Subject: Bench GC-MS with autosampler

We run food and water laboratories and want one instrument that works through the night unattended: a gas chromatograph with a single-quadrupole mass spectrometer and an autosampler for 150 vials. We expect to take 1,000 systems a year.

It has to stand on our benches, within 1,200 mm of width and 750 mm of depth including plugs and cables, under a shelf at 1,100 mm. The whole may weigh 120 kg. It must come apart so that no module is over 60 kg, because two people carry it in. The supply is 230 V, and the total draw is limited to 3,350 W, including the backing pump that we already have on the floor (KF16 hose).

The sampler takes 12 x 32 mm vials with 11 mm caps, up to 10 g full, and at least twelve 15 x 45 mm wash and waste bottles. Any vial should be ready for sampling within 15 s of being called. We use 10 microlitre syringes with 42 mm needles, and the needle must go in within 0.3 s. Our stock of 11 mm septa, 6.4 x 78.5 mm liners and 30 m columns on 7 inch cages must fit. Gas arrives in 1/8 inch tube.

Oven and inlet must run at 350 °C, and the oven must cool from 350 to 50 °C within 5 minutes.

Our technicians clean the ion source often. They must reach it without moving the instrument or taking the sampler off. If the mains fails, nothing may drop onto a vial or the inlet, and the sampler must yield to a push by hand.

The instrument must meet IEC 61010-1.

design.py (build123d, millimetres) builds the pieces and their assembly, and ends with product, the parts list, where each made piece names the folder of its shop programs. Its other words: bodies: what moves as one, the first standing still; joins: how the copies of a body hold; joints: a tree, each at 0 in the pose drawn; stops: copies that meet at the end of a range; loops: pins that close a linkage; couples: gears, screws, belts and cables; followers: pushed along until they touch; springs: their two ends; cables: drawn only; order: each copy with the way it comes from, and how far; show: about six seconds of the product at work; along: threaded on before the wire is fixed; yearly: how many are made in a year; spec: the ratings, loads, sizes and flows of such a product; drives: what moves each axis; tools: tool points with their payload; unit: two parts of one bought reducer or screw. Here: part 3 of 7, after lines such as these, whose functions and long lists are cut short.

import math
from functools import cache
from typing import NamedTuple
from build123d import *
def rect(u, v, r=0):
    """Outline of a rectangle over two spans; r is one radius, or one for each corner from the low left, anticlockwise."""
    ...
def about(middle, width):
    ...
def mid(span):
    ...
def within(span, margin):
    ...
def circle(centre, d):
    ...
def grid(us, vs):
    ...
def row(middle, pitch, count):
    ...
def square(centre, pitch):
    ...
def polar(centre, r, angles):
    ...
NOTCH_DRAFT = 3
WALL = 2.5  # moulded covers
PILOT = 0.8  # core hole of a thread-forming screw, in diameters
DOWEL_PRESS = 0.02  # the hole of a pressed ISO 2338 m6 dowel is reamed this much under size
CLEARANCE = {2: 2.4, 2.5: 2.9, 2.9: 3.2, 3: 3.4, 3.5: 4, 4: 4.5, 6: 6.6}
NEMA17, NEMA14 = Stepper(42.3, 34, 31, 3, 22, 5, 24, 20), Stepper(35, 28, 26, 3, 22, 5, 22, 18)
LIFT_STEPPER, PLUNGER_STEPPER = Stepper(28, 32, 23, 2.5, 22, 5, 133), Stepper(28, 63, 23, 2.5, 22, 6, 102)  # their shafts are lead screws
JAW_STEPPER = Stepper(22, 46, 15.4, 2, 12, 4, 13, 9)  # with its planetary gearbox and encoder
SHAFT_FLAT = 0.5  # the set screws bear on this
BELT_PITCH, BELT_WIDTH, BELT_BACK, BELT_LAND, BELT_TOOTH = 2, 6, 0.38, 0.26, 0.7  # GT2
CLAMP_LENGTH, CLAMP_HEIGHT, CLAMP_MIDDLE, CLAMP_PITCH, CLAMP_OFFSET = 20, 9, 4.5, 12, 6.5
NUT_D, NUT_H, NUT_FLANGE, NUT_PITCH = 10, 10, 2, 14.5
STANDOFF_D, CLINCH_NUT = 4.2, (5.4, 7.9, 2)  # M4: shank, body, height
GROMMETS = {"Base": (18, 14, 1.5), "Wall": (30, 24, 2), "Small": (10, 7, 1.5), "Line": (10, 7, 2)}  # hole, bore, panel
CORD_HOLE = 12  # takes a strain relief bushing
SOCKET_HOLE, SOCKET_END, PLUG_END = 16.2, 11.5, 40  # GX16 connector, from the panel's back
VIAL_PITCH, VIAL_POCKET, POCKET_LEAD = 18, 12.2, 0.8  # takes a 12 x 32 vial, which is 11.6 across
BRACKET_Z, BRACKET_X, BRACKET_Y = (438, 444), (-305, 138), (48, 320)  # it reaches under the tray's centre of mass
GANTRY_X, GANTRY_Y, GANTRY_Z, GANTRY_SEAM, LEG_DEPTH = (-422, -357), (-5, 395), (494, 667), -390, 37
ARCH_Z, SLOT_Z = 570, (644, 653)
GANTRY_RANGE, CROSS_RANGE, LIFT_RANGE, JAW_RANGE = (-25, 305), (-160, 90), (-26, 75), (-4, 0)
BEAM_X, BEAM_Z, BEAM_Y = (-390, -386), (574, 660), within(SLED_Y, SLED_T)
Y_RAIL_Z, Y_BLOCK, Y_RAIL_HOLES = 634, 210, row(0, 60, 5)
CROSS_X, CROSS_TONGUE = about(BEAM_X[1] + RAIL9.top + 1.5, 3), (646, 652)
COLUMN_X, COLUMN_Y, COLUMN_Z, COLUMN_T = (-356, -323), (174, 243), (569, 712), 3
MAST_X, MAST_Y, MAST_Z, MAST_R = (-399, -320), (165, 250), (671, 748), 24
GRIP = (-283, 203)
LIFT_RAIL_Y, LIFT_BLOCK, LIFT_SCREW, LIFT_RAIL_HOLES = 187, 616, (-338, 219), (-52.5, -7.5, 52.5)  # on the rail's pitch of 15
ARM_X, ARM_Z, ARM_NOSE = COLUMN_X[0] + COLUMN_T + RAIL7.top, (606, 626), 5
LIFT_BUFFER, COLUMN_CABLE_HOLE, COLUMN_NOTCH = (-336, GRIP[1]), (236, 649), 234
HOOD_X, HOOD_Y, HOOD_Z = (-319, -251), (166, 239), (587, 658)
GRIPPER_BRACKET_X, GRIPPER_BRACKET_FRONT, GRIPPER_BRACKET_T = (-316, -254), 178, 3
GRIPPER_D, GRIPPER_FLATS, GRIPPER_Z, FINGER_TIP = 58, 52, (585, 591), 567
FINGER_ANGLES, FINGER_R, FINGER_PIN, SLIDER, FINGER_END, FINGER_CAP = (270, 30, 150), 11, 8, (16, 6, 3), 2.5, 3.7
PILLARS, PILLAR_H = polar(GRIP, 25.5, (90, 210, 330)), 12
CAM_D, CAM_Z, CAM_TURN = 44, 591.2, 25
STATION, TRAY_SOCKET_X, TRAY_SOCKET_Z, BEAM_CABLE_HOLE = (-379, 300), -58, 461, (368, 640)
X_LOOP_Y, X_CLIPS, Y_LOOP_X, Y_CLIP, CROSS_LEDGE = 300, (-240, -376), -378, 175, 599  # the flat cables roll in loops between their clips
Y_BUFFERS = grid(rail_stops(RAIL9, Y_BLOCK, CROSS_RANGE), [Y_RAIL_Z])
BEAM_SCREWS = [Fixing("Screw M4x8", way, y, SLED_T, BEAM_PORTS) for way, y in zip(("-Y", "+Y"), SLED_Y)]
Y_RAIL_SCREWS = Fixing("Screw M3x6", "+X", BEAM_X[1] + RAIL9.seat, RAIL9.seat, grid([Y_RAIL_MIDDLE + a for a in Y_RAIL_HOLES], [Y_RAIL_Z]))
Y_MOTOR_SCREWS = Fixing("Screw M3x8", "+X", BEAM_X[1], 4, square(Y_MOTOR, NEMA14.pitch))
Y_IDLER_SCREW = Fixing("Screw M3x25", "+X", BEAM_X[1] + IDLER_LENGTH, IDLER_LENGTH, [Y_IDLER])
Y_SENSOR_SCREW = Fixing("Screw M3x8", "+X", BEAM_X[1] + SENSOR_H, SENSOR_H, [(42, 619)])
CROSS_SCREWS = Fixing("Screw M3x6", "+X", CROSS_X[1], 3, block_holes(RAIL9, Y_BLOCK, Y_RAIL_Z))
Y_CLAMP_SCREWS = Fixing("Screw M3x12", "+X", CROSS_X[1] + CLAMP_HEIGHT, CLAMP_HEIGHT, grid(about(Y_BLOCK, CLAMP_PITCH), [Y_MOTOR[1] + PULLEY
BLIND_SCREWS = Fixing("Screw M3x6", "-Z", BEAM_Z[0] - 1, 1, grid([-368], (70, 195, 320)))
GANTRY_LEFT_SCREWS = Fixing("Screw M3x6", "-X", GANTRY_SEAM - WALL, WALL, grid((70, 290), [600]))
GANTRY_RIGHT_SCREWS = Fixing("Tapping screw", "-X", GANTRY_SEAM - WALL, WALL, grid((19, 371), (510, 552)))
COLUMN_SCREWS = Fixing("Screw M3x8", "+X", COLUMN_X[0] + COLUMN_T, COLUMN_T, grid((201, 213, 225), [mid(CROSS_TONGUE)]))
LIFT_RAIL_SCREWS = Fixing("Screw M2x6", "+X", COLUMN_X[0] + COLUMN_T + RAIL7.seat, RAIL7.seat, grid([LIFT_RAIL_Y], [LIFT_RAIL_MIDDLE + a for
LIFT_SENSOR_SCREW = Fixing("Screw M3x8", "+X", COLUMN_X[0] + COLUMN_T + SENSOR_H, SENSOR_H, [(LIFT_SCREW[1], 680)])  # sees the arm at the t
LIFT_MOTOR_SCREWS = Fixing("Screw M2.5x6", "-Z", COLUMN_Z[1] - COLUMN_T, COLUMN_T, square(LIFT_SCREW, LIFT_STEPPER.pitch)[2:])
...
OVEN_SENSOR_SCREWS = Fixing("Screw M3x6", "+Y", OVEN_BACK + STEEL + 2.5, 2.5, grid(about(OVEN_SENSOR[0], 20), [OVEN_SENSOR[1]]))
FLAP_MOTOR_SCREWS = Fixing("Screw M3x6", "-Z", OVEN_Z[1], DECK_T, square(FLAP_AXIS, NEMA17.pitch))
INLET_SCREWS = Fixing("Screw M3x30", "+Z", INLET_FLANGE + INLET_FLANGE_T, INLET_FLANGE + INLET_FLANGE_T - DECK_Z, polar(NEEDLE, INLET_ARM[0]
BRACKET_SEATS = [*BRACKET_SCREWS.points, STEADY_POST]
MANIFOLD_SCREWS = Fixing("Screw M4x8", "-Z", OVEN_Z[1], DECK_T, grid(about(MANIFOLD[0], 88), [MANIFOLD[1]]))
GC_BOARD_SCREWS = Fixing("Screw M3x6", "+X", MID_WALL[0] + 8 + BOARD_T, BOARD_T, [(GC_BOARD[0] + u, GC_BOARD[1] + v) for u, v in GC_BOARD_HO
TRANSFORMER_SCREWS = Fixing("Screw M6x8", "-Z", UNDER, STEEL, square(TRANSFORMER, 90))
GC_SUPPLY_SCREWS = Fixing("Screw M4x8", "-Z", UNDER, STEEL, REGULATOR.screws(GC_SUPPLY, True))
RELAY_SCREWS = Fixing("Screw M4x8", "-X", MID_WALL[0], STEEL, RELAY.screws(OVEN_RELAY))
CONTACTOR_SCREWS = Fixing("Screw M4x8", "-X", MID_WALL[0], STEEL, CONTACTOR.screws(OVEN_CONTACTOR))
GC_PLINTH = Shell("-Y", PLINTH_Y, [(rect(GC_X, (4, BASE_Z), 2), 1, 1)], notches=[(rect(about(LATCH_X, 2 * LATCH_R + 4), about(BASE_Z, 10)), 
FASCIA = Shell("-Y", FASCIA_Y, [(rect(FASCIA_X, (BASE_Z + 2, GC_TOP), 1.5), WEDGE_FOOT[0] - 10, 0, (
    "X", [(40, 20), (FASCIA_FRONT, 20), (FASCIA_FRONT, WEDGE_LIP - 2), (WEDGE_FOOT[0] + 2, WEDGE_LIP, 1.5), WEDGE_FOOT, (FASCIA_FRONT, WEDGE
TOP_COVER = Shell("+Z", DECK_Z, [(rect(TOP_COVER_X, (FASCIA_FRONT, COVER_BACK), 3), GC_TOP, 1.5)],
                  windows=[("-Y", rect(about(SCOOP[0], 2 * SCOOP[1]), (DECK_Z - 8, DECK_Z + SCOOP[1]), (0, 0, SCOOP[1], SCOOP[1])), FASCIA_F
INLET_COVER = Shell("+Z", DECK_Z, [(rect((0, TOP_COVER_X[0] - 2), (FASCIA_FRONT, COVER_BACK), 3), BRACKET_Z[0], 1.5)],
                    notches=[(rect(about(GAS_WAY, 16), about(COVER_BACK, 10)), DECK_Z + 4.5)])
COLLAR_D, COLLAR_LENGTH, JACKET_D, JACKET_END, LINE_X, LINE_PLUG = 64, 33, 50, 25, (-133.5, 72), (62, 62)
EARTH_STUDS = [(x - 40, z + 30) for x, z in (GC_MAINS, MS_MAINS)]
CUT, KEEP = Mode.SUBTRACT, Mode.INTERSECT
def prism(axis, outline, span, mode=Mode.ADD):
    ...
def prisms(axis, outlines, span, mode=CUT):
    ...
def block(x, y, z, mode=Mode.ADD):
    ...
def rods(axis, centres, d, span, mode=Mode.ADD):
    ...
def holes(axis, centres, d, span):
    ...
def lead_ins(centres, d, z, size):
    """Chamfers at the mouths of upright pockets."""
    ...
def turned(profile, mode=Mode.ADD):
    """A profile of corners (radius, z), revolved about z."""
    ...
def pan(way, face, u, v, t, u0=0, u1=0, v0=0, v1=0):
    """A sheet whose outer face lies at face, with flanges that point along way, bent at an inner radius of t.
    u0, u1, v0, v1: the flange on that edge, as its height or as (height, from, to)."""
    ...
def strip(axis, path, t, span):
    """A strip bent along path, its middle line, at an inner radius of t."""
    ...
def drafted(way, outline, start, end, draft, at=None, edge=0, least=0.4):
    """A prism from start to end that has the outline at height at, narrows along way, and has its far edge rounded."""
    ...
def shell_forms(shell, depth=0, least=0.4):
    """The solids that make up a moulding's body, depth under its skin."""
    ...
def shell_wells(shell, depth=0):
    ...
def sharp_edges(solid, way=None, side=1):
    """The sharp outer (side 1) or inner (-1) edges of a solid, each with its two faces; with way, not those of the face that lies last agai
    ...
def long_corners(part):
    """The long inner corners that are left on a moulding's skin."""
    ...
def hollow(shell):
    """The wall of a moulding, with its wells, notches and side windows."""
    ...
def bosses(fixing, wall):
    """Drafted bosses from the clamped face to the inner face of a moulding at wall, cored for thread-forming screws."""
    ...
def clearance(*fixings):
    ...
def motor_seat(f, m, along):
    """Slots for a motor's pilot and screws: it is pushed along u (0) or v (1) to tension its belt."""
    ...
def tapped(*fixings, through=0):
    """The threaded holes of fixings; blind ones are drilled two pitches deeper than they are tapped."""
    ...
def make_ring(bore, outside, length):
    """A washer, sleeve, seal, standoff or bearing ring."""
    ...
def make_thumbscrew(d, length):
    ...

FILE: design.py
@cache
def make_belt_clamp():
    """The belt's pitch line runs along x at y = 0; the groove is open toward the face that the clamp is screwed to."""
    groove = (0, CLAMP_MIDDLE + BELT_WIDTH / 2)
    with BuildPart() as clamp:
        prism("Z", rect(about(0, CLAMP_LENGTH), (-CLAMP_OFFSET - 4, 3.5), 1), (0, CLAMP_HEIGHT))
        block(about(0, CLAMP_LENGTH), (-BELT_BACK, BELT_LAND), groove, CUT)
        prisms("Z", [rect(about(x, 1.2), (0, BELT_LAND + BELT_TOOTH), (0, 0, 0.5, 0.5)) for x in row(0, BELT_PITCH, 9)], groove)  # the belt's teeth lie in these
        holes("Z", grid(about(0, CLAMP_PITCH), [-CLAMP_OFFSET]), CLEARANCE[3], (0, CLAMP_HEIGHT))
    return clamp.part


def make_beam():
    (x0, x1), (z0, z1) = BEAM_X, BEAM_Z
    with BuildPart() as beam:
        prism("Y", [(-415, z0), (-364, z0), (-364, z0 + 3), (x1, z0 + 3), (x1, z1), (-415, z1), (-415, z1 - 3), (-399.5, z1 - 3), (-399.5, z1 - 10.5), (x0, z1 - 10.5),
                    (x0, z0 + 10.5), (-399.5, z0 + 10.5), (-399.5, z0 + 3), (-415, z0 + 3)], BEAM_Y)
        motor_seat(Y_MOTOR_SCREWS, NEMA14, 0)
        holes("X", Y_BUFFERS, 3, BEAM_X)
        holes("X", [BEAM_CABLE_HOLE], 10, BEAM_X)
        tapped(*BEAM_SCREWS)
        tapped(Y_RAIL_SCREWS, Y_IDLER_SCREW, Y_SENSOR_SCREW, GANTRY_LEFT_SCREWS, BLIND_SCREWS, through=4)
    return beam.part


def make_beam_blind():
    x, z = GANTRY_X[1] - 3, BEAM_Z[0] - 0.5
    with BuildPart() as blind:
        strip("Y", [(-382, z), (x, z), (x, SLOT_Z[0])], 1, within(BEAM_Y, 1))
        clearance(BLIND_SCREWS)
    return blind.part


def make_cross_carriage():
    (x0, x1), (z0, z1) = CROSS_X, CROSS_TONGUE
    with BuildPart() as carriage:
        ledge = [(x0, CROSS_LEDGE + 3), (x0 - 8, CROSS_LEDGE + 3), (x0 - 8, CROSS_LEDGE), (x1, CROSS_LEDGE)]  # carries the cables' clip
        prism("Y", [*ledge, (x1, z0), (COLUMN_X[0], z0), (COLUMN_X[0], z1), (x0, z1)], about(Y_BLOCK, 40))
        clearance(CROSS_SCREWS)
        tapped(Y_CLAMP_SCREWS, through=3)
        tapped(COLUMN_SCREWS)
    return carriage.part


def make_gantry_left_cover():
    with BuildPart() as cover:
        hollow(GANTRY_LEFT)
        clearance(GANTRY_LEFT_SCREWS, GANTRY_RIGHT_SCREWS)
    return cover.part


def make_gantry_right_cover():
    with BuildPart() as cover:
        hollow(GANTRY_RIGHT)
        bosses(GANTRY_RIGHT_SCREWS, GANTRY_X[1] - WALL)
    return cover.part


def make_lift_column():
    (x0, x1), (y0, y1), t = COLUMN_X, COLUMN_Y, COLUMN_T
    with BuildPart() as column:
        pan("+X", x0, COLUMN_Y, COLUMN_Z, t, v0=x1 - x0, v1=(x1 - x0, y0, COLUMN_NOTCH))  # the cables' loop rises past the upper flange
        prism("Z", [(x1 - 12, y0), (x1, y0), (x1, y0 + 14)], within(COLUMN_Z, -1), CUT)  # inside the covers' round corner
        holes("Z", [LIFT_SCREW], LIFT_STEPPER.pilot + 0.5, about(COLUMN_Z[1], 2 * t))
        holes("Z", [LIFT_BUFFER], 3, within(COLUMN_Z, -1))
        prisms("Z", [rect((x - 3, x1 + 3), about(y, 6), 3) for x, y in LIFT_MOTOR_SCREWS.points], about(COLUMN_Z[0], 2 * t))  # for the driver of the motor's screws
        holes("X", [COLUMN_CABLE_HOLE], 8, about(x0, 2 * t))
        clearance(COLUMN_SCREWS, LIFT_MOTOR_SCREWS)
        tapped(LIFT_RAIL_SCREWS, LIFT_SENSOR_SCREW, MAST_SCREW, CARRIAGE_COVER_SCREWS, through=t)
    return column.part

def make_lift_arm():
    x, (y0, y1), nose = ARM_X, about(GRIP[1], 10), GRIPPER_SCREWS.points[1][0] + 4
    u, v = LIFT_MOTOR_SCREWS.points[0]
    driver = [(u + 3, y1), (u + 3, v - 3, 3), (x + 14, v - 3, 3)]  # a notch in line with the motor's screw
    with BuildPart() as arm:
        prism("Z", [(x, 177.5), (x + 4, 177.5), (x + 4, y0, 3), (nose, y0), (nose, y1), *driver, (x + 14, 229, 2), (x, 229)], ARM_Z)
        block((x + 18, nose), (y0, y1), (ARM_Z[0] + ARM_NOSE, ARM_Z[1]), CUT)
        holes("Z", [LIFT_SCREW], NUT_D + 0.2, ARM_Z)
        tapped(LIFT_NUT_SCREWS)
        clearance(ARM_SCREWS, GRIPPER_SCREWS)
    return arm.part


def make_carriage_cover():
    with BuildPart() as cover:
        hollow(CARRIAGE_COVER)
        add(drafted("+X", rect(within(MAST_Y, -5), CARRIAGE_COVER_Z), COLUMN_X[0] - 1, MAST_X[1] + 1, 0.6), mode=KEEP)
        block(about(MAST_X[1], 10), about(GRIP[1], 13), (578, MAST_Z[0]), CUT)  # the arm's slot
        clearance(CARRIAGE_COVER_SCREWS)
    return cover.part


def make_mast():
    with BuildPart() as mast:
        hollow(MAST)
        clearance(MAST_SCREW)
    return mast.part


def make_gripper_bracket():
    t = GRIPPER_BRACKET_T
    front, back, floor = GRIPPER_BRACKET_FRONT + t / 2, HOOD_Y[1] + t / 2, ARM_Z[0] - t / 2
    with BuildPart() as bracket:
        strip("X", [(front, 648), (front, floor), (back, floor), (back, HOOD_Z[1] - 2)], t, GRIPPER_BRACKET_X)
        holes("Z", [GRIP], JAW_STEPPER.pilot + 0.5, about(floor, t))
        holes("Y", HOOD_SCREWS.points, 8, about(back, t))  # for the driver
        clearance(JAW_MOTOR_SCREWS, PILLAR_SCREWS, HOOD_SCREWS)
        tapped(GRIPPER_SCREWS, through=t)
    return bracket.part


def make_hood():
    (x0, _), (z0, _), front = HOOD_X, HOOD_Z, HOOD_Y[0]
    with BuildPart() as hood:
        hollow(HOOD)
        bosses(HOOD_SCREWS, front + HOOD.wall)
        prism("Y", [(x0 - 3, 630), (x0 + 22, 618, 70), (x0 + 46, z0 - 2), (x0 - 3, z0 - 2)], (front - 1, front + 0.4), CUT)  # the swept crease
        prism("Y", [(x0 - 3, 630), (x0 + 7, 617, 60), (x0 + 12, z0 - 2), (x0 - 3, z0 - 2)], (front - 1, front + 0.7), CUT)  # the steeper one beside it
    return hood.part


def make_gripper_body():
    (length, width, thick), (z0, z1) = SLIDER, (0, GRIPPER_Z[1] - GRIPPER_Z[0])
    inner, outer = FINGER_R + JAW_RANGE[0], FINGER_R
    with BuildPart() as body:
        rods("Z", [(0, 0)], GRIPPER_D, (z0, z1))
        block(about(0, GRIPPER_FLATS), about(0, GRIPPER_D + 2), (z0, z1), KEEP)
        for span, across, r, floor in (((inner - 3.05, outer + length - 2.95), width + 0.25, 1.5, z1 - thick), ((inner - 3, outer + 3), 5, 2, z0)):
            with BuildSketch(Plane.XY.offset(floor)):
                with PolarLocations(mid(span), 3, FINGER_ANGLES[0]):
                    RectangleRounded(span[1] - span[0], across, r)
            extrude(amount=z1, mode=CUT)
        holes("Z", [(x - GRIP[0], y - GRIP[1]) for x, y in PILLARS], 3, (z0, z1))
    return body.part


@cache
def make_finger():
    """The finger's axis is z, its slider lies on z = 0 and points outward along x."""
    length, width, thick = SLIDER
    tip = FINGER_TIP + 0.7 - GRIPPER_Z[1] + thick
    with BuildPart() as finger:
        prism("Z", rect((-3, length - 3), about(0, width), 1.8), (0, thick))
        turned([(0, tip), (FINGER_END / 2, tip), (FINGER_END / 2 + 0.05, tip + 6), (2.3, -3), (2.3, 0), (0, 0)])
        rods("Z", [(FINGER_PIN, 0)], 3, (thick, thick + 3))
    return finger.part


@cache
def make_finger_cap():
    with BuildPart() as cap:
        turned([(0, 0), (FINGER_CAP / 2, 0, 1.2), (FINGER_CAP / 2, 6.7), (FINGER_END / 2 + 0.05, 6.7), (FINGER_END / 2, 0.7), (0, 0.7)])
    return cap.part


def cam_slot(angle):
    """Where a finger's pin lies in the cam, open and shut."""
    r = FINGER_R + FINGER_PIN
    return polar((0, 0), r, [angle])[0], polar((0, 0), r + JAW_RANGE[0], [angle + CAM_TURN])[0]


def make_jaw_cam():
    with BuildPart() as cam:
        turned([(2, 0), (CAM_D / 2, 0), (CAM_D / 2, 3), (6, 3), (6, 10), (2, 10)])
        with BuildSketch():
            for a, b in (map(Vector, cam_slot(angle)) for angle in FINGER_ANGLES):
                with Locations((a + b) / 2):
                    SlotCenterToCenter((b - a).length + 0.6, 3.1, rotation=math.degrees(math.atan2((b - a).Y, (b - a).X)))
        extrude(amount=3, mode=CUT)
        holes("X", [(0, 6.5)], 3, (0, 6))
    return cam.part


# ---------------------------------------------------------------- injector tower
def make_post():
    shoulder = TOWER_FOOT_Z[0] - BRACKET_Z[1]
    with BuildPart() as post:
        turned([(0, -POST_SHANK), (3.2, -POST_SHANK), (4, 0.8 - POST_SHANK), (4, -10), (3.1, -10), (3.1, -7), (4, -7), (4, 0), (9, 0), (9, shoulder), (POST_D / 2, shoulder), (POST_D / 2, shoulder + 80), (4, shoulder + 84), (0, shoulder + 84)])
        holes("X", [(0, POST_GRIP)], 4, about(0, 20))  # for a tommy bar
    return post.part


def make_steady_post():
    """Carries the front of the tower's foot, and keeps the needle over the inlet."""
    shoulder, r = TOWER_FOOT_Z[0] - BRACKET_Z[1], STEADY_PIN / 2
    with BuildPart() as post:
        turned([(0, -19), (1.5, -19), (2, -18.5), (2, 0), (5, 0), (5, shoulder), (r, shoulder), (r, shoulder + 5), (r - 1, shoulder + 6.5), (0, shoulder + 6.5)])
        holes("X", [(0, POST_GRIP)], 4, about(0, 20))  # for a tommy bar
    return post.part


def make_tower_foot():
    with BuildPart() as foot:
        rods("Z", [TURRET], TOWER_FOOT_D, TOWER_FOOT_Z)
        prism("Z", rect(within(TOWER_X, 2), (TURRET[1], TOWER_BACK - 1), (0, 0, 5, 5)), TOWER_FOOT_Z)
        fillet([e for e in foot.edges().filter_by(Axis.Z) if abs(e.center().X - TOWER_X[0] - 2) < 0.1 and TURRET[1] < e.center().Y < TOWER_SEAM], 8)
        holes("Z", [TURRET], 20, TOWER_FOOT_Z)
        holes("Z", [NEEDLE], 34, TOWER_FOOT_Z)
        motor_seat(TURRET_MOTOR_SCREWS, NEMA14, 1)
        holes("Z", [POST], POST_D + 0.2, TOWER_FOOT_Z)
        prism("Z", rect(about(STEADY_POST[0], STEADY_PIN + 0.1), about(STEADY_POST[1], STEADY_PIN + 3), STEADY_PIN / 2), TOWER_FOOT_Z, CUT)
        holes("Z", [FOOT_CABLE_HOLE], 8, TOWER_FOOT_Z)
        clearance(SPINE_SCREWS)
        tapped(HOUSING_SCREWS, TURRET_SENSOR_SCREW, through=8)
    return foot.part


def make_spine():
    (x0, x1), (y0, y1) = SPINE_X, SPINE_Y
    with BuildPart() as spine:
        prism("Z", [(x0, y0), (x1, y0), (x1, 180), (121, 180), (119.5, 183), (119.5, 191), (116, 195), (104, 195), (100.5, 191), (100.5, y1), (x0 + 6, y1), (x0 + 6, 184), (x0 + 11, 186), (x0 + 11, 195), (x0, 195)], SPINE_Z)
        with BuildSketch(Plane.XY.offset(SPINE_Z[0])):
            with Locations(POST):
                RegularPolygon(POST_D / 2 + 0.1, 8, major_radius=False, rotation=22.5)  # slides over the post
        extrude(amount=SPINE_Z[1] - SPINE_Z[0], mode=CUT)
        holes("Y", Z_BUFFERS, 3, (y0, POST[1]))
        holes("Y", [(POST[0], POST_SCREW_Z)], 4, (POST[1], 195))
        tapped(SPINE_SCREWS)
        tapped(Z_RAIL_SCREWS, Z_SENSOR_SCREW, DOOR_CATCH_SCREWS, BALANCER_SCREW, TOWER_REAR_SCREWS, SIDE_PLATE_SCREWS, through=14)
    return spine.part


def make_side_plate():
    (x0, x1), (y0, y1), (z0, z1), (px, py) = SIDE_PLATE_X, SIDE_PLATE_Y, SIDE_PLATE_Z, DOOR_PIVOT
    lug = (px + 4 - x0, *about(Z_MOTOR[0], 18))
    with BuildPart() as plate:
        pan("+X", x0, SIDE_PLATE_Y, SIDE_PLATE_Z, 3, v0=lug, v1=lug)
        for z in ((z0, z0 + 3), (z1 - 3, z1)):  # the door's pivots
            prism("Z", rect(about(px, 9), (py - 4.5, lug[2]), (4.5, 4.5, 0, 0)), z)
        prisms("X", [rect(y, (z0 + 2, z0 + 7)) for y in ((y0, lug[1] - 3), (lug[2] + 3, y1))], SIDE_PLATE_X, Mode.ADD)
        holes("Z", [DOOR_PIVOT], 3 - DOWEL_PRESS, (z0, z0 + 3))
        holes("Z", [DOOR_PIVOT], 3, (z1 - 3, z1))
        motor_seat(Z_MOTOR_SCREWS, NEMA17, 1)
        holes("X", TOWER_BOARD_SCREWS.points, STANDOFF_D, SIDE_PLATE_X)
        holes("X", [CARRIAGE_CABLE_HOLE], 16, SIDE_PLATE_X)
        holes("X", [Z_LOOP_HOLE], 10, SIDE_PLATE_X)
        holes("X", Z_CLAMP_SCREWS.points, 7, SIDE_PLATE_X)  # the belt clamp's screws and their driver pass through these
        clearance(SIDE_PLATE_SCREWS)
        tapped(Z_IDLER_SCREW, through=3)
    return plate.part


def make_syringe_carriage():
    (x0, x1), (z0, z1), t = CARRIAGE_X, CARRIAGE_Z, CARRIAGE_T
    with BuildPart() as carriage:
        pan("-Y", CARRIAGE_Y, CARRIAGE_X, (HOLDER_Z[1] + 10, z1), t, u0=(27, Z_CLAMP - 13, Z_CLAMP + 13), v1=(38, x0 + 2 * t, x1))
        block(within(HOLDER_X, -2.2), (HOLDER_Y[1], CARRIAGE_Y), (z0, HOLDER_Z[1] + 10))
        holes("Z", [PLUNGER_SCREW], PLUNGER_STEPPER.pilot + 0.5, about(z1, 2 * t))
        holes("Y", [PLUNGER_BUFFER], 3, about(CARRIAGE_Y, 2 * t))
        clearance(CARRIAGE_SCREWS, GUIDE_SCREWS, HOLDER_SCREWS, PLUNGER_MOTOR_SCREWS)
        tapped(PLUNGER_RAIL_SCREWS, Z_CLAMP_SCREWS, BALANCER_EYE_SCREW, through=t)
    return carriage.part


def fork(width, z):
    """A slot from the front to the needle's axis."""
    prism("Z", rect(about(NEEDLE[0], width), (HOLDER_Y[0] - 10, NEEDLE[1] + width / 2), (0, 0, width / 2, width / 2)), z, CUT)


def make_barrel_guide():
    with BuildPart() as guide:
        prism("Z", rect(GUIDE_X, HOLDER_Y), GUIDE_Z)
        fork(BARREL_D + 0.1, GUIDE_Z)
        holes("Z", FOOT_RODS, 3.1, GUIDE_Z)
        holes("Z", FOOT_RODS, SPRING_POCKET, (GUIDE_Z[0], SPRING_SEAT))
        tapped(GUIDE_SCREWS)
    return guide.part


def make_flange_holder():
    with BuildPart() as holder:
        prism("Z", rect(HOLDER_X, HOLDER_Y), HOLDER_Z)
        fork(BARREL_D + 0.1, HOLDER_Z)
        fork(13.2, (FLANGE_SEAT, HOLDER_Z[1]))
        holes("X", [(NEEDLE[1], HOLDER_Z[0] + 4)], 3, (NEEDLE[0], HOLDER_X[1]))
        tapped(HOLDER_SCREWS)
        tapped(KEEPER_SCREWS, through=10)
    return holder.part


def make_flange_keeper():
    z = (HOLDER_Z[1], HOLDER_Z[1] + 2)
    with BuildPart() as keeper:
        prism("Z", rect(within(HOLDER_X, -1), (HOLDER_Y[0], 145), 1), z)
        fork(4, z)
        clearance(KEEPER_SCREWS)
    return keeper.part


def make_plunger_slide():
    with BuildPart() as slide:
        block(HOLDER_X, (HOLDER_Y[0], SLIDE_BACK), SLIDE_Z)
        block(HOLDER_X, (SLIDE_BACK - 4, SLIDE_BACK), (SLIDE_Z[1], PLUNGER_BLOCK + 8))
        fork(7.1, SLIDE_Z)
        holes("Z", [PLUNGER_SCREW], NUT_D + 0.2, SLIDE_Z)
        tapped(PLUNGER_NUT_SCREWS)
        holes("X", [(NEEDLE[1], mid(SLIDE_Z))], 3, (NEEDLE[0], HOLDER_X[1]))
        clearance(SLIDE_SCREWS)
    return slide.part


def make_syringe():
    """The needle's tip lies on z = 0."""
    top = HOLDER_Z[1] - NEEDLE_TIP
    with BuildPart() as syringe:
        turned([(0, 0), (0.2, 0), (0.32, 2), (0.32, NEEDLE_LENGTH), (2, NEEDLE_LENGTH), (BARREL_D / 2, NEEDLE_LENGTH + 4), (BARREL_D / 2, top - SYRINGE_FLANGE), (6.5, top - SYRINGE_FLANGE), (6.5, top),
                (0.3, top), (0.3, top - 62), (0, top - 62)])
    return syringe.part


def make_plunger():
    with BuildPart() as plunger:
        turned([(0, -61), (0.25, -61), (0.25, 0), (1.25, 0), (1.25, 6), (3.5, 6), (3.5, 14), (0, 14)])
    return plunger.part


def make_needle_foot():
    with BuildPart() as foot:
        prism("Z", rect(HOLDER_X, (HOLDER_Y[0], 137), 3), FOOT_Z)
        fork(2, FOOT_Z)
        holes("Z", FOOT_RODS, 2.5, FOOT_Z)
    return foot.part


@cache
def make_foot_rod():
    clip = GUIDE_Z[1] - FOOT_Z[0]
    with BuildPart() as rod:
        turned([(0, 0), (1, 0), (1.27, 0.3), (1.27, 2), (1.5, 2), (1.5, clip - 0.1), (1.15, clip - 0.1), (1.15, clip + 0.6), (1.5, clip + 0.6), (1.5, clip + 2.5), (0, clip + 2.5)])
    return rod.part


def make_foot_spring():
    return make_ring(SPRING_D - 2 * SPRING_WIRE, SPRING_D, SPRING_SEAT - FOOT_Z[1])


def make_bearing_housing():
    (low, high), flange = [z - TOWER_FOOT_Z[1] for z in TURRET_BEARINGS], 4
    tight, sliding = 7.995, 8.005  # N7 for the lower bearing 688; H7 for the upper one, which comes in on the spindle
    with BuildPart() as housing:
        turned([(8.3, low), (9.7, low), (9.98, low + 0.3), (9.98, 0), (20, 0), (20, flange), (11, flange), (11, high + 5), (8.3, high + 5), (sliding, high + 4.7), (sliding, high), (7, high), (7, low + 5), (tight, low + 5), (tight, low + 0.3)])
        holes("Z", [(x - TURRET[0], y - TURRET[1]) for x, y in HOUSING_SCREWS.points], CLEARANCE[3], (0, flange))
    return housing.part


def make_spindle():
    """The hub's face lies on z = 0."""
    low, seat, under, ledge = [z - HUB_Z[1] for z in (TURRET_BELT_Z - 4.5, TURRET_BEARINGS[1] + 5, HUB_Z[0], TURRET_SCREW_Z - TURRET_SHOULDER[1])]
    r, top = HUB_PILOT[0] / 2, HUB_PILOT[1]
    with BuildPart() as spindle:
        turned([(0, low), (3.5, low), (4, low + 0.5), (4, seat), (5.2, seat), (5.2, under), (15, under), (15, 0), (r, 0), (r, top - 0.8), (r - 0.8, top), (0, top)])
        for d, depth in ((TURRET_SHOULDER[0] + 0.2, 0), (4, TURRET_THREAD + 2), (3.3, TURRET_THREAD + 4)):
            holes("Z", [(0, 0)], d, (ledge - depth, top))
        holes("Z", [DRIVE_PIN], 3 - DOWEL_PRESS, (under, 0))
    return spindle.part


def make_turret():
    ribs, root = sorted({round(a + side * POCKET_STEP / 2, 3) for a in BOTTLE_ANGLES for side in (-1, 1)}), TURRET_Z[1] - 1
    under, bore = TURRET_Z[1] - TURRET_BODY.wall, HUB_PILOT[0] + 0.25
    with BuildPart() as turret:
        hollow(TURRET_BODY)
        for angle in ribs[1:]:  # none stands in the open section
            lower, upper = [drafted("-Z", rect((61, TURRET_D / 2 - 2.2), about(0, 3)), *span, 0.6, root).moved(Location(TURRET, angle)) for span in ((root, TURRET_FLOOR_Z + 0.3), (SAMPLE_TOP, root))]
            add(lower)
            if abs(angle - 180) < 2 * POCKET_STEP:  # these two run on into the sample holder
                add(upper & shell_forms(TURRET_BODY, 1)[1])
        add(shell_wells(TURRET_BODY), mode=CUT)
        add(drafted("+Z", TURRET_GAP, TURRET_Z[0], TURRET_Z[1] + 1, -1), mode=CUT)
        lead_ins(SAMPLE_POCKETS, VIAL_POCKET + 2 * (SAMPLE_TROUGH - SAMPLE_FLOOR) * math.tan(math.radians(TURRET_BODY.draft)), SAMPLE_TROUGH, POCKET_LEAD)
        bosses(TURRET_SCREWS, under)
        add(drafted("-Z", circle(TURRET, bore + 3.6), root, HUB_Z[1], 0.6, HUB_Z[1]))  # the hub, which stands on the spindle's flange
        add(drafted("+Z", circle(TURRET, CAP_BOSS + 1), root, CAP_SEAT, NOTCH_DRAFT, CAP_SEAT))
        add(drafted("+Z", circle(TURRET, bore), HUB_Z[1] - 1, under, 0.6, HUB_Z[1]), mode=CUT)
        add(drafted("+Z", rect(about(TURRET[0] + DRIVE_PIN[0], 7), about(TURRET[1] + DRIVE_PIN[1], 3.3)), HUB_Z[1] - 1, HUB_Z[1] + 4, 1, HUB_Z[1]), mode=CUT)  # takes the drive pin
        holes("Z", [TURRET], TURRET_SHOULDER[0] + 0.4, about(under, 6))
    return turret.part


def make_turret_dish():
    with BuildPart() as dish:
        hollow(TURRET_DISH)
        add(drafted("+Z", TURRET_GAP, TURRET_Z[0] - 1, TURRET_FLOOR_Z + 1, -1), mode=CUT)
        holes("Z", [TURRET], 48, about(TURRET_Z[0], 5))
        clearance(TURRET_SCREWS)
    return dish.part


def make_turret_cap():
    with BuildPart() as cap:
        hollow(TURRET_CAP)
        under = CAP_TOP - CAP_SEAT - TURRET_CAP.wall
        add(drafted("-Z", circle((0, 0), CAP_BOSS), under + 1, 0, 0.6))  # stands on the turret's hub
        add(drafted("+Z", circle((0, 0), 14.7), 0, under, 0.6), mode=CUT)
        holes("Z", [(0, 0)], TURRET_SHOULDER[0] + 0.4, (0, 30))
    return cap.part


def make_turret_screw():
    with BuildPart() as screw:
        add(make_thumbscrew(4, TURRET_SHOULDER[1] + TURRET_THREAD))
        rods("Z", [(0, 0)], TURRET_SHOULDER[0], (-TURRET_SHOULDER[1], 0))
    return screw.part


def make_tower_front():
    with BuildPart() as shell:
        hollow(TOWER_FRONT)
        fillet(long_corners(shell.part), WALL / 2)
        fillet(ShapeList(sharp_edges(shell.part, side=-1)).filter_by_position(Axis.Z, *about(HOUSING_BOTTOM - 3, 3)), WALL / 2)  # under the step
        bosses(TOWER_FRONT_SCREWS, HOUSING_FRONT + WALL)
        holes("Y", TOWER_LAMPS, 2.5, about(HOUSING_FRONT, 8))
    return shell.part


def make_tower_rear():
    back = about(TOWER_BACK, 8)
    with BuildPart() as shell:
        hollow(TOWER_REAR)
        clearance(TOWER_FRONT_SCREWS)
        holes("Y", TOWER_REAR_SCREWS.points, 4.2, about(TOWER_REAR_SCREWS.seat, 2 * WALL + 1))  # wide, for the shrinkage over their length
        holes("Y", [(POST[0], POST_SCREW_Z)], 8, back)
        holes("Y", [TOWER_CABLE_HOLE], CORD_HOLE, back)
        prisms("Y", [rect((-12, 30), about(z, 3), 1.5) for z in row(850, 9, 9)], back)  # vents
    return shell.part


def make_syringe_door():
    with BuildPart() as door:
        hollow(SYRINGE_DOOR)
        for d, z in zip((3.2, 4.2), SYRINGE_DOOR_Z):
            holes("Z", [DOOR_PIVOT], d, about(z, 10))
    return door.part


def make_door_strike():
    """Its long leg is bonded to the door's right wall, and leans with that wall's draft."""
    y = SPINE_Y[0] - DOOR_CATCH_H - 0.5
    wall = lambda at: SYRINGE_DOOR_X[1] + 1 - SYRINGE_DOOR.wall - 0.5 - (SYRINGE_DOOR.rim - at) * math.tan(math.radians(SYRINGE_DOOR.draft))
    with BuildPart() as strike:
        strip("Z", [(DOOR_CATCH[0] - 5, y), (wall(y), y), (wall(y - 25), y - 25)], 1, about(DOOR_CATCH[1], 14))
    return strike.part


def make_balancer():
    (d, high), seat = BALANCER_SIZE, BALANCER_SCREW.grip
    with BuildPart() as reel:
        turned([(1.6, 0), (d / 2, 0), (d / 2, high, 1), (3.2, high), (3.2, seat), (1.6, seat)])
    return reel.part


def make_door_catch():
    with BuildPart() as catch:
        prism("Z", rect(about(0, 32), about(0, 9), 4), (0, DOOR_CATCH_SCREWS.grip))
        block(about(0, 14), about(0, 8), (0, DOOR_CATCH_H))
        holes("Z", grid(about(0, 24), [0]), 3.2, (0, DOOR_CATCH_H))
    return catch.part


# ---------------------------------------------------------------- gas chromatograph
def side_holes(fixing, y):
    """Core holes for those screws of a side panel that go into the flange at y."""
    holes("X", [p for p in fixing.points if abs(p[0] - y) < 1], PILOT * 3.5, about(fixing.seat, 12))


def cabinet_base(x, front, feet, *fixings):
    pan("-Z", BASE_Z, x, (front, BACK), STEEL, *[BASE_Z - SKIRT_Z] * 4)
    holes("X", SKIRT_SCREWS, PILOT * 3.5, within(x, -1))
    clearance(feet, *fixings)


def vents(axis, span, u, middle, count):
    prisms(axis, [rect(u, about(v, 5), 2.5) for v in row(middle, 12, count)], span)


def make_gc_base():
    with BuildPart() as base:
        cabinet_base(GC_INSIDE, PLINTH_Y, GC_FEET, PLINTH_SCREWS, OVEN_FRONT_FOOT, OVEN_BACK_FOOT, COLUMN_FOOT, GC_REAR_FOOT, HINGE_SCREWS[0], TRANSFORMER_SCREWS, GC_SUPPLY_SCREWS)
        prism("Z", rect(about(LATCH_X, 32), (PAWL_Y[0] - 0.2, 45), 1), (UNDER, BASE_Z), CUT)  # the latch's pawl drops in here
        holes("Z", [BASE_CABLE_HOLE], GROMMETS["Base"][0], (UNDER, BASE_Z))
        holes("Y", [(POWER_KEY[0], KEY_LEADS_Z)], GROMMETS["Base"][0], about(PLINTH_Y, 4))
    return base.part


@cache
def make_foot():
    with BuildPart() as foot:
        turned([(0, 0), (FOOT_D / 2 - 3, 0, 2), (FOOT_D / 2, UNDER), (2, UNDER), (2, UNDER - 10), (0, UNDER - 10)])
    return foot.part


def make_gc_plinth():
    with BuildPart() as plinth:
        hollow(GC_PLINTH)
        bosses(PLINTH_SCREWS, 1 + WALL)
        prism("Y", rect(about(POWER_KEY[0], 40), about(POWER_KEY[1], 7)), (0, 5), CUT)
        prism("Y", rect(about(LATCH_X, 2 * LATCH_R + 4), (BASE_Z - LATCH_R - 1, BASE_Z + 10), (LATCH_R, LATCH_R, 0, 0)), (0, 1 + WALL), CUT)  # round the latch's button
        prism("Y", rect(*RATING_PLATE, 1), (0, 1.4), CUT)
    return plinth.part

def oven_wall(y, foot):
    pan("+Y", y, OVEN_X, OVEN_Z, STEEL, *[FLANGE] * 4)
    side_holes(GC_LEFT_SCREWS, y + EDGE)
    side_holes(MID_WALL_SCREWS, y + EDGE)
    tapped(foot, DECK_SCREWS)


def heat_break(y):
    """A ring of slots outside the door's seal, which keeps the oven's heat from the door's skin."""
    x, z = within(CAVITY_X, -19), within(CAVITY_Z, -19)
    prisms("Y", [*[rect(about(u, 50), about(v, 3), 1.5) for u in row(OVEN_AXIS[0], 56, 6) for v in z], *[rect(about(u, 3), about(v, 56), 1.5) for u in x for v in row(OVEN_AXIS[1], 62, 5)]], about(y, 4))


def make_oven_front():
    """The cold frame round the oven's mouth."""
    face, margin = about(OVEN_FRONT, 4), -MOUTH_RIM - MOUTH_GAP
    with BuildPart() as front:
        oven_wall(OVEN_FRONT, OVEN_FRONT_FOOT)
        prisms("Y", [rect(within(CAVITY_X, margin), within(CAVITY_Z, margin), 6), rect(about(DOOR_SWITCH[0], 12), about(DOOR_SWITCH[1], 12))], face)
        holes("Y", MOUTH_POSTS, 3, face)
    return front.part


def growth_slots(posts, span):
    """Slots for shoulder screws, which point at the oven's axis."""
    prisms("Y", [rect(about(x, 4.4 + 3 * (x != OVEN_AXIS[0])), about(z, 4.4 + 3 * (z != OVEN_AXIS[1])), 2.2) for x, z in posts], span)


def make_oven_mouth():
    """The liner's flange, which carries the door's seal. It floats behind the oven's front on four shoulder screws."""
    with BuildPart() as mouth:
        prism("Y", door_window(-MOUTH_RIM, MOUTH_TAB[0], -MOUTH_TAB[1]), MOUTH_Y)
        prism("Y", rect(CAVITY_X, CAVITY_Z, 2), MOUTH_Y, CUT)
        growth_slots(MOUTH_POSTS, MOUTH_Y)
    return mouth.part


def make_oven_back():
    face = about(OVEN_BACK, 4)
    with BuildPart() as back:
        oven_wall(OVEN_BACK, OVEN_BACK_FOOT)
        holes("Y", DUCTS, DUCT_D + 0.6, face)
        holes("Y", [OVEN_SENSOR], CLEARANCE[3], face)
        tapped(OVEN_SENSOR_SCREWS, through=STEEL)
        holes("Y", [OVEN_AXIS], 12, face)
        holes("Y", [HEATER_LEADS], LEAD_BUSH_D + 0.2, face)
        clearance(FAN_MOTOR_SCREWS)
    return back.part


def liner_half(side):
    """Two walls of the oven: side 1 is the left one and the roof, -1 the right one and the floor."""
    (x0, x1), (z0, z1) = [within(span, -LINER_T / 2)[::side] for span in (CAVITY_X, CAVITY_Z)]
    strip("Y", [(x0, z0 + side * LINER_T / 2), (x0, z1), (x1 + side * LINER_T / 2, z1)], LINER_T, CAVITY_Y)


def make_liner_roof():
    with BuildPart() as liner:
        liner_half(1)
        holes("Z", [NEEDLE], 21, about(CAVITY_Z[1], 4))
        holes("X", [LINE_AXIS], 14, about(CAVITY_X[0], 4))
    return liner.part


def make_liner_floor():
    with BuildPart() as liner:
        liner_half(-1)
    return liner.part


def make_liner_back():
    y = (CAVITY_Y[1], CAVITY_Y[1] + LINER_T)
    with BuildPart() as back:
        prism("Y", rect(within(CAVITY_X, -LINER_T), within(CAVITY_Z, -LINER_T), 1), y)
        holes("Y", DUCTS, DUCT_D + DUCT_PLAY, y)
        holes("Y", [OVEN_SENSOR], 6, y)
        holes("Y", [OVEN_AXIS], 10, y)
        holes("Y", [HEATER_LEADS], LEAD_BUSH_D + DUCT_PLAY, y)  # the hot liner grows round the ceramic bush
    return back.part


def make_oven_insulation():
    y = (CAVITY_Y[0], OVEN_BACK - 2.4)
    with BuildPart() as jacket:
        block(within(OVEN_X, 10), y, within(OVEN_Z, 10))
        block(within(CAVITY_X, -LINER_T), (y[0], CAVITY_Y[1] + LINER_T), within(CAVITY_Z, -LINER_T), CUT)
        block(about(DOOR_SWITCH[0], 20), (y[0], y[0] + 30), (DOOR_SWITCH[1] - 10, OVEN_Z[1]), CUT)
        holes("Y", DUCTS, DUCT_D + 0.2, y)  # it closes the liner's gap round the ducts
        holes("Y", [OVEN_SENSOR], CLEARANCE[3], y)
        holes("Y", MOUTH_POSTS, 11, (y[0], y[0] + 3.5))
        holes("Y", [OVEN_AXIS, HEATER_LEADS], 12.4, y)
        holes("Z", [NEEDLE], INLET_BLOCK_D + 6, (CAVITY_Z[1], OVEN_Z[1]))
        holes("X", [LINE_AXIS], JACKET_D + 4, (0, JACKET_END + 6))
        holes("X", [LINE_AXIS], 14, (0, CAVITY_X[0]))
    return jacket.part


def make_shroud():
    """Guards the fan and the heater. Three quarters of the fan's eye draw from the oven, and the fourth from the intake's hood; the air leaves by the slots at the sides and top."""
    face, (x0, z0), r = about(SHROUD_Y, 2), OVEN_AXIS, SHROUD_SLOT / 2
    reach = lambda z: math.floor(math.sqrt(EYE_R ** 2 - (abs(z - z0) + r) ** 2))
    eye = [rect(sorted((x0 + side * 1.5, x0 + side * reach(z))), about(z, 2 * r), r) for side, z in grid((-1, 1), row(z0, 2 * r + 2, 14)) if side < 0 or z > z0]
    sides = [rect(about(x, 2 * r), about(z, 56), r) for side in (-1, 1) for x, z in grid(row(x0 + side * 128, 11, 4), row(z0, 63, 4)) if side < 0 or z > z0]
    top = [rect(about(x, 52), about(z, 2 * r), r) for x, z in grid(about(x0, 56), row(z0 + 123, 11, 2))]
    with BuildPart() as shroud:
        pan("+Y", SHROUD_Y, within(CAVITY_X, 1.5), within(CAVITY_Z, 1.5), LINER_T, v0=10, v1=10)
        prisms("Y", eye + sides + top, face)
        prism("Y", rect((INTAKE_X[0] + 2, x0 + EYE_R), (z0 - EYE_R, INTAKE_Z[1] - 2), (3, 50, 3, 3)), face, CUT)
        holes("Y", DUCTS[:1], DUCT_D + DUCT_PLAY, face)
        holes("Y", [OVEN_SENSOR], 6, face)
        clearance(HEATER_SCREWS, SHROUD_SCREWS)
    return shroud.part


def make_intake_hood():
    """Joins the intake to the fan's eye, so that the fan's whole pressure drives the cooling air."""
    y = SHROUD_Y - INTAKE_DEPTH
    with BuildPart() as hood:
        pan("+Y", y, INTAKE_X, INTAKE_Z, INTAKE_T, *[INTAKE_DEPTH] * 4)
        holes("Y", SHROUD_SCREWS.points[2:3], 9, about(y, 2))  # for the shroud's screw and its driver
    return hood.part


def make_oven_sensor():
    """Its flange lies on z = 0, on the oven's back, which earths its sheath; its tip stands beside the column's winding."""
    tip, flange = mid(COLUMN_CAGE) - OVEN_BACK - STEEL, OVEN_SENSOR_SCREWS.grip
    with BuildPart() as probe:
        turned([(0, tip), (1.5, tip, 1), (1.5, 0), (4, 0), (4, 14, 1), (0, 14)])
        prism("Z", rect(about(0, 30), about(0, 10), 4), (0, flange))
        holes("Z", [(x - OVEN_SENSOR[0], 0) for x, _ in OVEN_SENSOR_SCREWS.points], CLEARANCE[3], (0, flange))
    return probe.part


@cache
def make_shroud_post():
    with BuildPart() as post:
        rods("Z", [(0, 0)], 8, (0, CAVITY_Y[1] - SHROUD_Y - LINER_T))
        holes("Z", [(0, 0)], 4, (0, 8.5))
        holes("Z", [(0, 0)], 3.3, (0, 10.5))
    return post.part


def make_lead_bush():
    r, tip = LEAD_BUSH_D / 2, CAVITY_Y[1] - 2 - OVEN_BACK - STEEL
    with BuildPart() as bush:
        turned([(4.5, tip), (r, tip), (r, 0), (9, 0), (9, 4, 1), (4.5, 4, 1)])
    return bush.part


def make_oven_heater():
    posts = polar((0, 0), HEATER_R, (0, 90, 180, 270))
    with BuildPart() as heater:
        turned(circle((HEATER_R, 16), 8))
        rods("Z", posts, 14, (0, 24))
        holes("Z", posts, 3, (0, 8))
    return heater.part


def make_fan_wheel():
    r, blade = FAN_D / 2, 24
    with BuildPart(mode=Mode.PRIVATE) as arm:
        strip("X", [(0, STEEL / 2), (14, STEEL / 2), (14, blade)], STEEL, (r - 36, r))
        block((0, r), (-8, 8), (0, STEEL))
    with BuildPart() as wheel:
        rods("Z", [(0, 0)], 64, (0, STEEL))
        with PolarLocations(0, 6):
            add(arm.part)
        holes("Z", [(0, 0)], 14, (0, STEEL))
    return wheel.part


def make_fan_hub():
    """The nut clamps it against the shaft's shoulder, and heat only tightens that; its D-shaped bore takes the torque from the shaft's flat."""
    r, top = FAN_SEAT / 2 + 0.02, FAN_HUB_LENGTH
    with BuildPart() as hub:
        turned([(r, -STEEL), (6.95, -STEEL), (6.95, 0), (10, 0), (10, top - 0.5), (9.5, top), (r, top)])
        block((r - SHAFT_FLAT, r + 1), about(0, FAN_SEAT), (-STEEL, top))
    return hub.part


def make_fan_motor():
    with BuildPart() as motor:
        turned([(4.1, 0), (48, 0), (48, -16), (52, -16), (52, -74), (48, -74), (48, -90, 8), (0, -90), (0, -80), (4.1, -80), (4.1, -70), (25.3, -70), (25.3, -20), (4.1, -20)])
        holes("Z", square((0, 0), 56), 4, (-9, 0))
    return motor.part


def make_fan_rotor():
    shoulder, r, end = FAN_SHOULDER, FAN_SEAT / 2, FAN_SHOULDER + STEEL + FAN_HUB_LENGTH + 8
    with BuildPart() as rotor:
        turned([(0, -79.9), (4, -79.9), (4, -69.9), (25, -69.9), (25, -20.1), (4, -20.1), (4, shoulder), (r, shoulder), (r, end - 0.6), (r - 0.6, end), (0, end)])
        block((r - SHAFT_FLAT, r), about(0, FAN_SEAT), (shoulder, end), CUT)
    return rotor.part


@cache
def make_duct(start):
    """The flap shaft runs in its walls."""
    with BuildPart() as duct:
        turned(rect((DUCT_D / 2 - DUCT_WALL, DUCT_D / 2), (0, DUCT_END - start)))
        holes("Y", [(0, FLAP_AXIS[1] - start)], 6.3, about(0, DUCT_D))
    return duct.part


@cache
def make_duct_flange():
    """Holds a duct to the cold rear panel, and closes the panel round it."""
    side, t, pitch = DUCT_FLANGE
    with BuildPart() as flange:
        prism("Z", rect(about(0, side), about(0, side), 7), (0, t))
        holes("Z", [(0, 0)], DUCT_D + 0.2, (0, t))
        holes("Z", square((0, 0), pitch), 3, (0, t))
    return flange.part


@cache
def make_duct_guard():
    """Keeps fingers out of a duct, and leaves over four fifths of its bore open."""
    side, _, pitch = DUCT_FLANGE
    with BuildPart() as guard:
        prism("Z", rect(about(0, side), about(0, side), 7), (0, GUARD_T))
        prisms("Z", [rect(about(0, 2 * round(math.sqrt((DUCT_D / 2 + 2) ** 2 - y ** 2))), about(y, GUARD_SLOT), 2) for y in row(0, GUARD_PITCH, 8)], (0, GUARD_T))
        holes("Z", square((0, 0), pitch), CLEARANCE[3], (0, GUARD_T))
    return guard.part


def make_duct_insulation():
    start = OVEN_BACK + STEEL
    with BuildPart() as sleeve:
        turned(rect((DUCT_D / 2, DUCT_SLEEVE_D / 2), (0, BACK - STEEL - DUCT_FLANGE[1] - start)))
        holes("Y", [(0, FLAP_AXIS[1] - start)], 7.5, about(0, DUCT_SLEEVE_D))
    return sleeve.part


def make_flap_shaft():
    with BuildPart() as shaft:
        rods("Z", [(0, 0)], 6, (0, FLAP_SHAFT_Z[1] - FLAP_SHAFT_Z[0]))
        holes("Y", [(0, z + dz - FLAP_SHAFT_Z[0]) for _, z in DUCTS for dz in FLAP_HOLES], 3, (-3, 3))
    return shaft.part


@cache
def make_flap():
    """An oval throttle plate: its ends seat in the duct's bore, and its sides swing clear of it beside the shaft. It is shut before its screws are tightened."""
    slant, r = math.radians(FLAP_SEAT), DUCT_D / 2 - DUCT_WALL
    a, b, middle = (r - 0.02 - STEEL / 2 * math.sin(slant)) / math.cos(slant), math.sqrt(r ** 2 - (3 + STEEL) ** 2) - FLAP_PLAY, (3 + STEEL / 2) * math.tan(slant)
    rim = [(middle + a * u, b * v) for u, v in polar((0, 0), 1, [22.5 * k for k in range(17)])]
    with BuildPart() as flap:
        with BuildSketch():
            with BuildLine():
                for k in range(0, 16, 2):
                    ThreePointArc(*rim[k:k + 3])
            make_face()
        extrude(amount=STEEL)
        holes("Z", grid([0], FLAP_HOLES), CLEARANCE[3], (0, STEEL))
    return flap.part


def make_coupling():
    with BuildPart() as coupling:
        turned([(3, 0), (8, 0), (8, 26), (2.5, 26), (2.5, 10), (3, 10)])
    return coupling.part


def make_mid_wall():
    y0, y1, z0, z1 = FASCIA_Y, BACK - STEEL, BASE_Z, GC_TOP - STEEL
    notch = BACK - GC_REAR_FLANGE - 1  # clears the rear panel's foot
    with BuildPart() as wall:
        prism("X", [(y0, z0), (notch, z0), (notch, z0 + 3), (y1, z0 + 3), (y1, z1), (y0, z1)], MID_WALL)
        holes("X", GC_BOARD_SCREWS.points, STANDOFF_D, MID_WALL)
        holes("X", WALL_CABLE_HOLES[:2], GROMMETS["Wall"][0], MID_WALL)
        holes("X", WALL_CABLE_HOLES[2:], GROMMETS["Small"][0], MID_WALL)
        clearance(MID_WALL_SCREWS, RELAY_SCREWS, CONTACTOR_SCREWS)
    return wall.part


def make_deck():
    z = (OVEN_Z[1], DECK_Z)
    with BuildPart() as deck:
        prism("Z", rect((0, MID_WALL[0]), (PLINTH_Y, BACK - STEEL), 1), z)
        holes("Z", [NEEDLE], INLET_BLOCK_D + 3, z)
        holes("Z", [FLAP_AXIS], NEMA17.pilot + 0.5, z)
        holes("Z", BRACKET_SEATS, CLINCH_NUT[0], z)
        holes("Z", [POST], 10.5, z)
        clearance(DECK_SCREWS, HINGE_SCREWS[1], FLAP_MOTOR_SCREWS, MANIFOLD_SCREWS)
        tapped(INLET_SCREWS, through=DECK_T)
    return deck.part


@cache
def make_clinch_nut():
    shank, body, high = CLINCH_NUT
    with BuildPart() as nut:
        turned([(2, -0.9), (shank / 2, -0.9), (shank / 2, 0), (body / 2, 0), (body / 2, high), (2, high)])
    return nut.part


def make_post_nut():
    with BuildPart() as nut:
        turned([(4, -1.4), (5.29, -1.4), (5.29, 0), (6.35, 0), (6.35, 7), (4, 7)])
    return nut.part


def make_column_frame():
    with BuildPart() as frame:
        pan("+Y", FASCIA_Y, (MID_WALL[1], GC_INSIDE[1]), (BASE_Z, GC_TOP - STEEL), STEEL, u1=FLANGE, v0=FLANGE, v1=FLANGE)
        prism("Y", rect(about(mid(FASCIA_X), 60), (320, 420), 6), about(FASCIA_Y, 4), CUT)
        side_holes(GC_RIGHT_SCREWS, FASCIA_Y + EDGE)
        tapped(COLUMN_FOOT)
        clearance(FASCIA_SCREWS)
    return frame.part


def make_gc_rear_panel():
    face = about(BACK, 4)
    with BuildPart() as panel:
        pan("-Y", BACK, GC_INSIDE, (BASE_Z, GC_TOP - STEEL), STEEL, u0=(FLANGE, BASE_Z + 4, OVEN_Z[1] - 1), u1=(FLANGE, BASE_Z + 4, GC_TOP - 5), v0=GC_REAR_FLANGE)
        holes("Y", DUCTS, DUCT_D + 8, face)  # with room for the welds of the ducts' flanges
        holes("Y", VENT_PORTS, UNION_D + 0.3, face)
        vents("Y", face, (130, 250), OVEN_AXIS[1], 9)
        vents("Y", face, (460, 555), 330, 9)
        prism("Y", rect(about(GC_MAINS[0], 48), about(GC_MAINS[1], 28)), face, CUT)
        holes("Y", SAMPLER_SOCKETS + HOST_SOCKETS[:1], SOCKET_HOLE, face)
        holes("Y", EARTH_STUDS[:1], 4, face)
        holes("Y", [GAS_HOLE], GROMMETS["Small"][0], face)
        side_holes(GC_LEFT_SCREWS, BACK - EDGE)
        side_holes(GC_RIGHT_SCREWS, BACK - EDGE)
        tapped(GC_REAR_FOOT)
        clearance(GAS_COVER_SCREWS, DUCT_SCREWS)
    return panel.part


def make_gc_left_panel():
    with BuildPart() as panel:
        prism("X", rect((OVEN_FRONT, BACK), (SKIRT_Z, OVEN_Z[1]), 1), (0, STEEL))
        holes("X", [LINE_AXIS], JACKET_D + 4, (0, STEEL))
        clearance(GC_LEFT_SCREWS)
    return panel.part


def make_gc_right_panel():
    x, z = GC_X[1] - STEEL / 2, GC_TOP - STEEL / 2
    with BuildPart() as panel:
        strip("Y", [(x, SKIRT_Z), (x, z), (MID_WALL[0], z)], STEEL, (FASCIA_Y, BACK))
        vents("X", about(x, 4), (340, 480), 110, 8)
        clearance(GC_RIGHT_SCREWS)
    return panel.part


def make_gas_cover():
    high = GC_TOP - DECK_Z
    with BuildPart() as cover:
        pan("-Z", GC_TOP, (0, TOP_COVER_X[1]), (COVER_BACK + 2, BACK - STEEL), STEEL, u0=high, v0=(high, 190, TOP_COVER_X[1]), v1=FLANGE)
        tapped(GAS_COVER_SCREWS)
    return cover.part


def make_top_cover():
    with BuildPart() as cover:
        hollow(TOP_COVER)
        prisms("Z", [rect((190, 390), about(y, 4), 2) for y in row(250, 12, 8)], about(GC_TOP, 8))  # vents
    return cover.part


def make_inlet_cover():
    z = (DECK_Z, BRACKET_Z[0])
    with BuildPart() as cover:
        hollow(INLET_COVER)
        holes("Z", [NEEDLE], 68, z)  # clear of the hot flange
        holes("Z", [POST], 19, z)
        holes("Z", BRACKET_SEATS, 9, z)  # the bracket stands on metal spacers in these
    return cover.part


def make_fascia():
    with BuildPart() as fascia:
        hollow(FASCIA)
        fillet(long_corners(fascia.part), WALL / 2)
        bosses(FASCIA_SCREWS, FASCIA_FRONT + WALL)
        prisms("Y", [rect(about(mid(FASCIA_X), 112), (WEDGE_FOOT[1] + 6, WEDGE_FOOT[1] + 75), 2), rect(*STATUS_BAR)], (WEDGE_FOOT[0], FASCIA_FRONT + WALL))
    return fascia.part


def make_touchscreen():
    """The glass lies on z = 0 with its lower edge on the x axis; the display is behind it."""
    with BuildPart() as screen:
        prism("Z", rect(about(0, FASCIA_X[1] - FASCIA_X[0] - 1), (0, BEZEL_HEIGHT), 1), (0, 2))
        block(about(0, 92), (10, 68), (1.7, 2), CUT)
        block(about(0, 108), (9, 72), (-7, 0))
    return screen.part


def make_status_bar():
    with BuildPart() as bar:
        prism("Y", rect(*[within(span, 0.05) for span in STATUS_BAR]), (-4.4, 6))
    return bar.part


def door_window(margin, width, depth):
    """The outline of the oven's mouth, so far inside it, round a tab in the middle of each side."""
    (x0, x1), (z0, z1), corners = within(CAVITY_X, margin), within(CAVITY_Z, margin), []
    for a, b in map(lambda ends: map(Vector, ends), (((x0, z0), (x1, z0)), ((x1, z0), (x1, z1)), ((x1, z1), (x0, z1)), ((x0, z1), (x0, z0)))):
        along = (b - a).normalized()
        tab = [(a + b) / 2 + along * side * width / 2 + Vector(-along.Y, along.X) * (depth - margin) * tip for side, tip in ((-1, 0), (-1, 1), (1, 1), (1, 0))]
        corners += [(p.X, p.Y, 2) for p in (a, *tab)]
    return corners
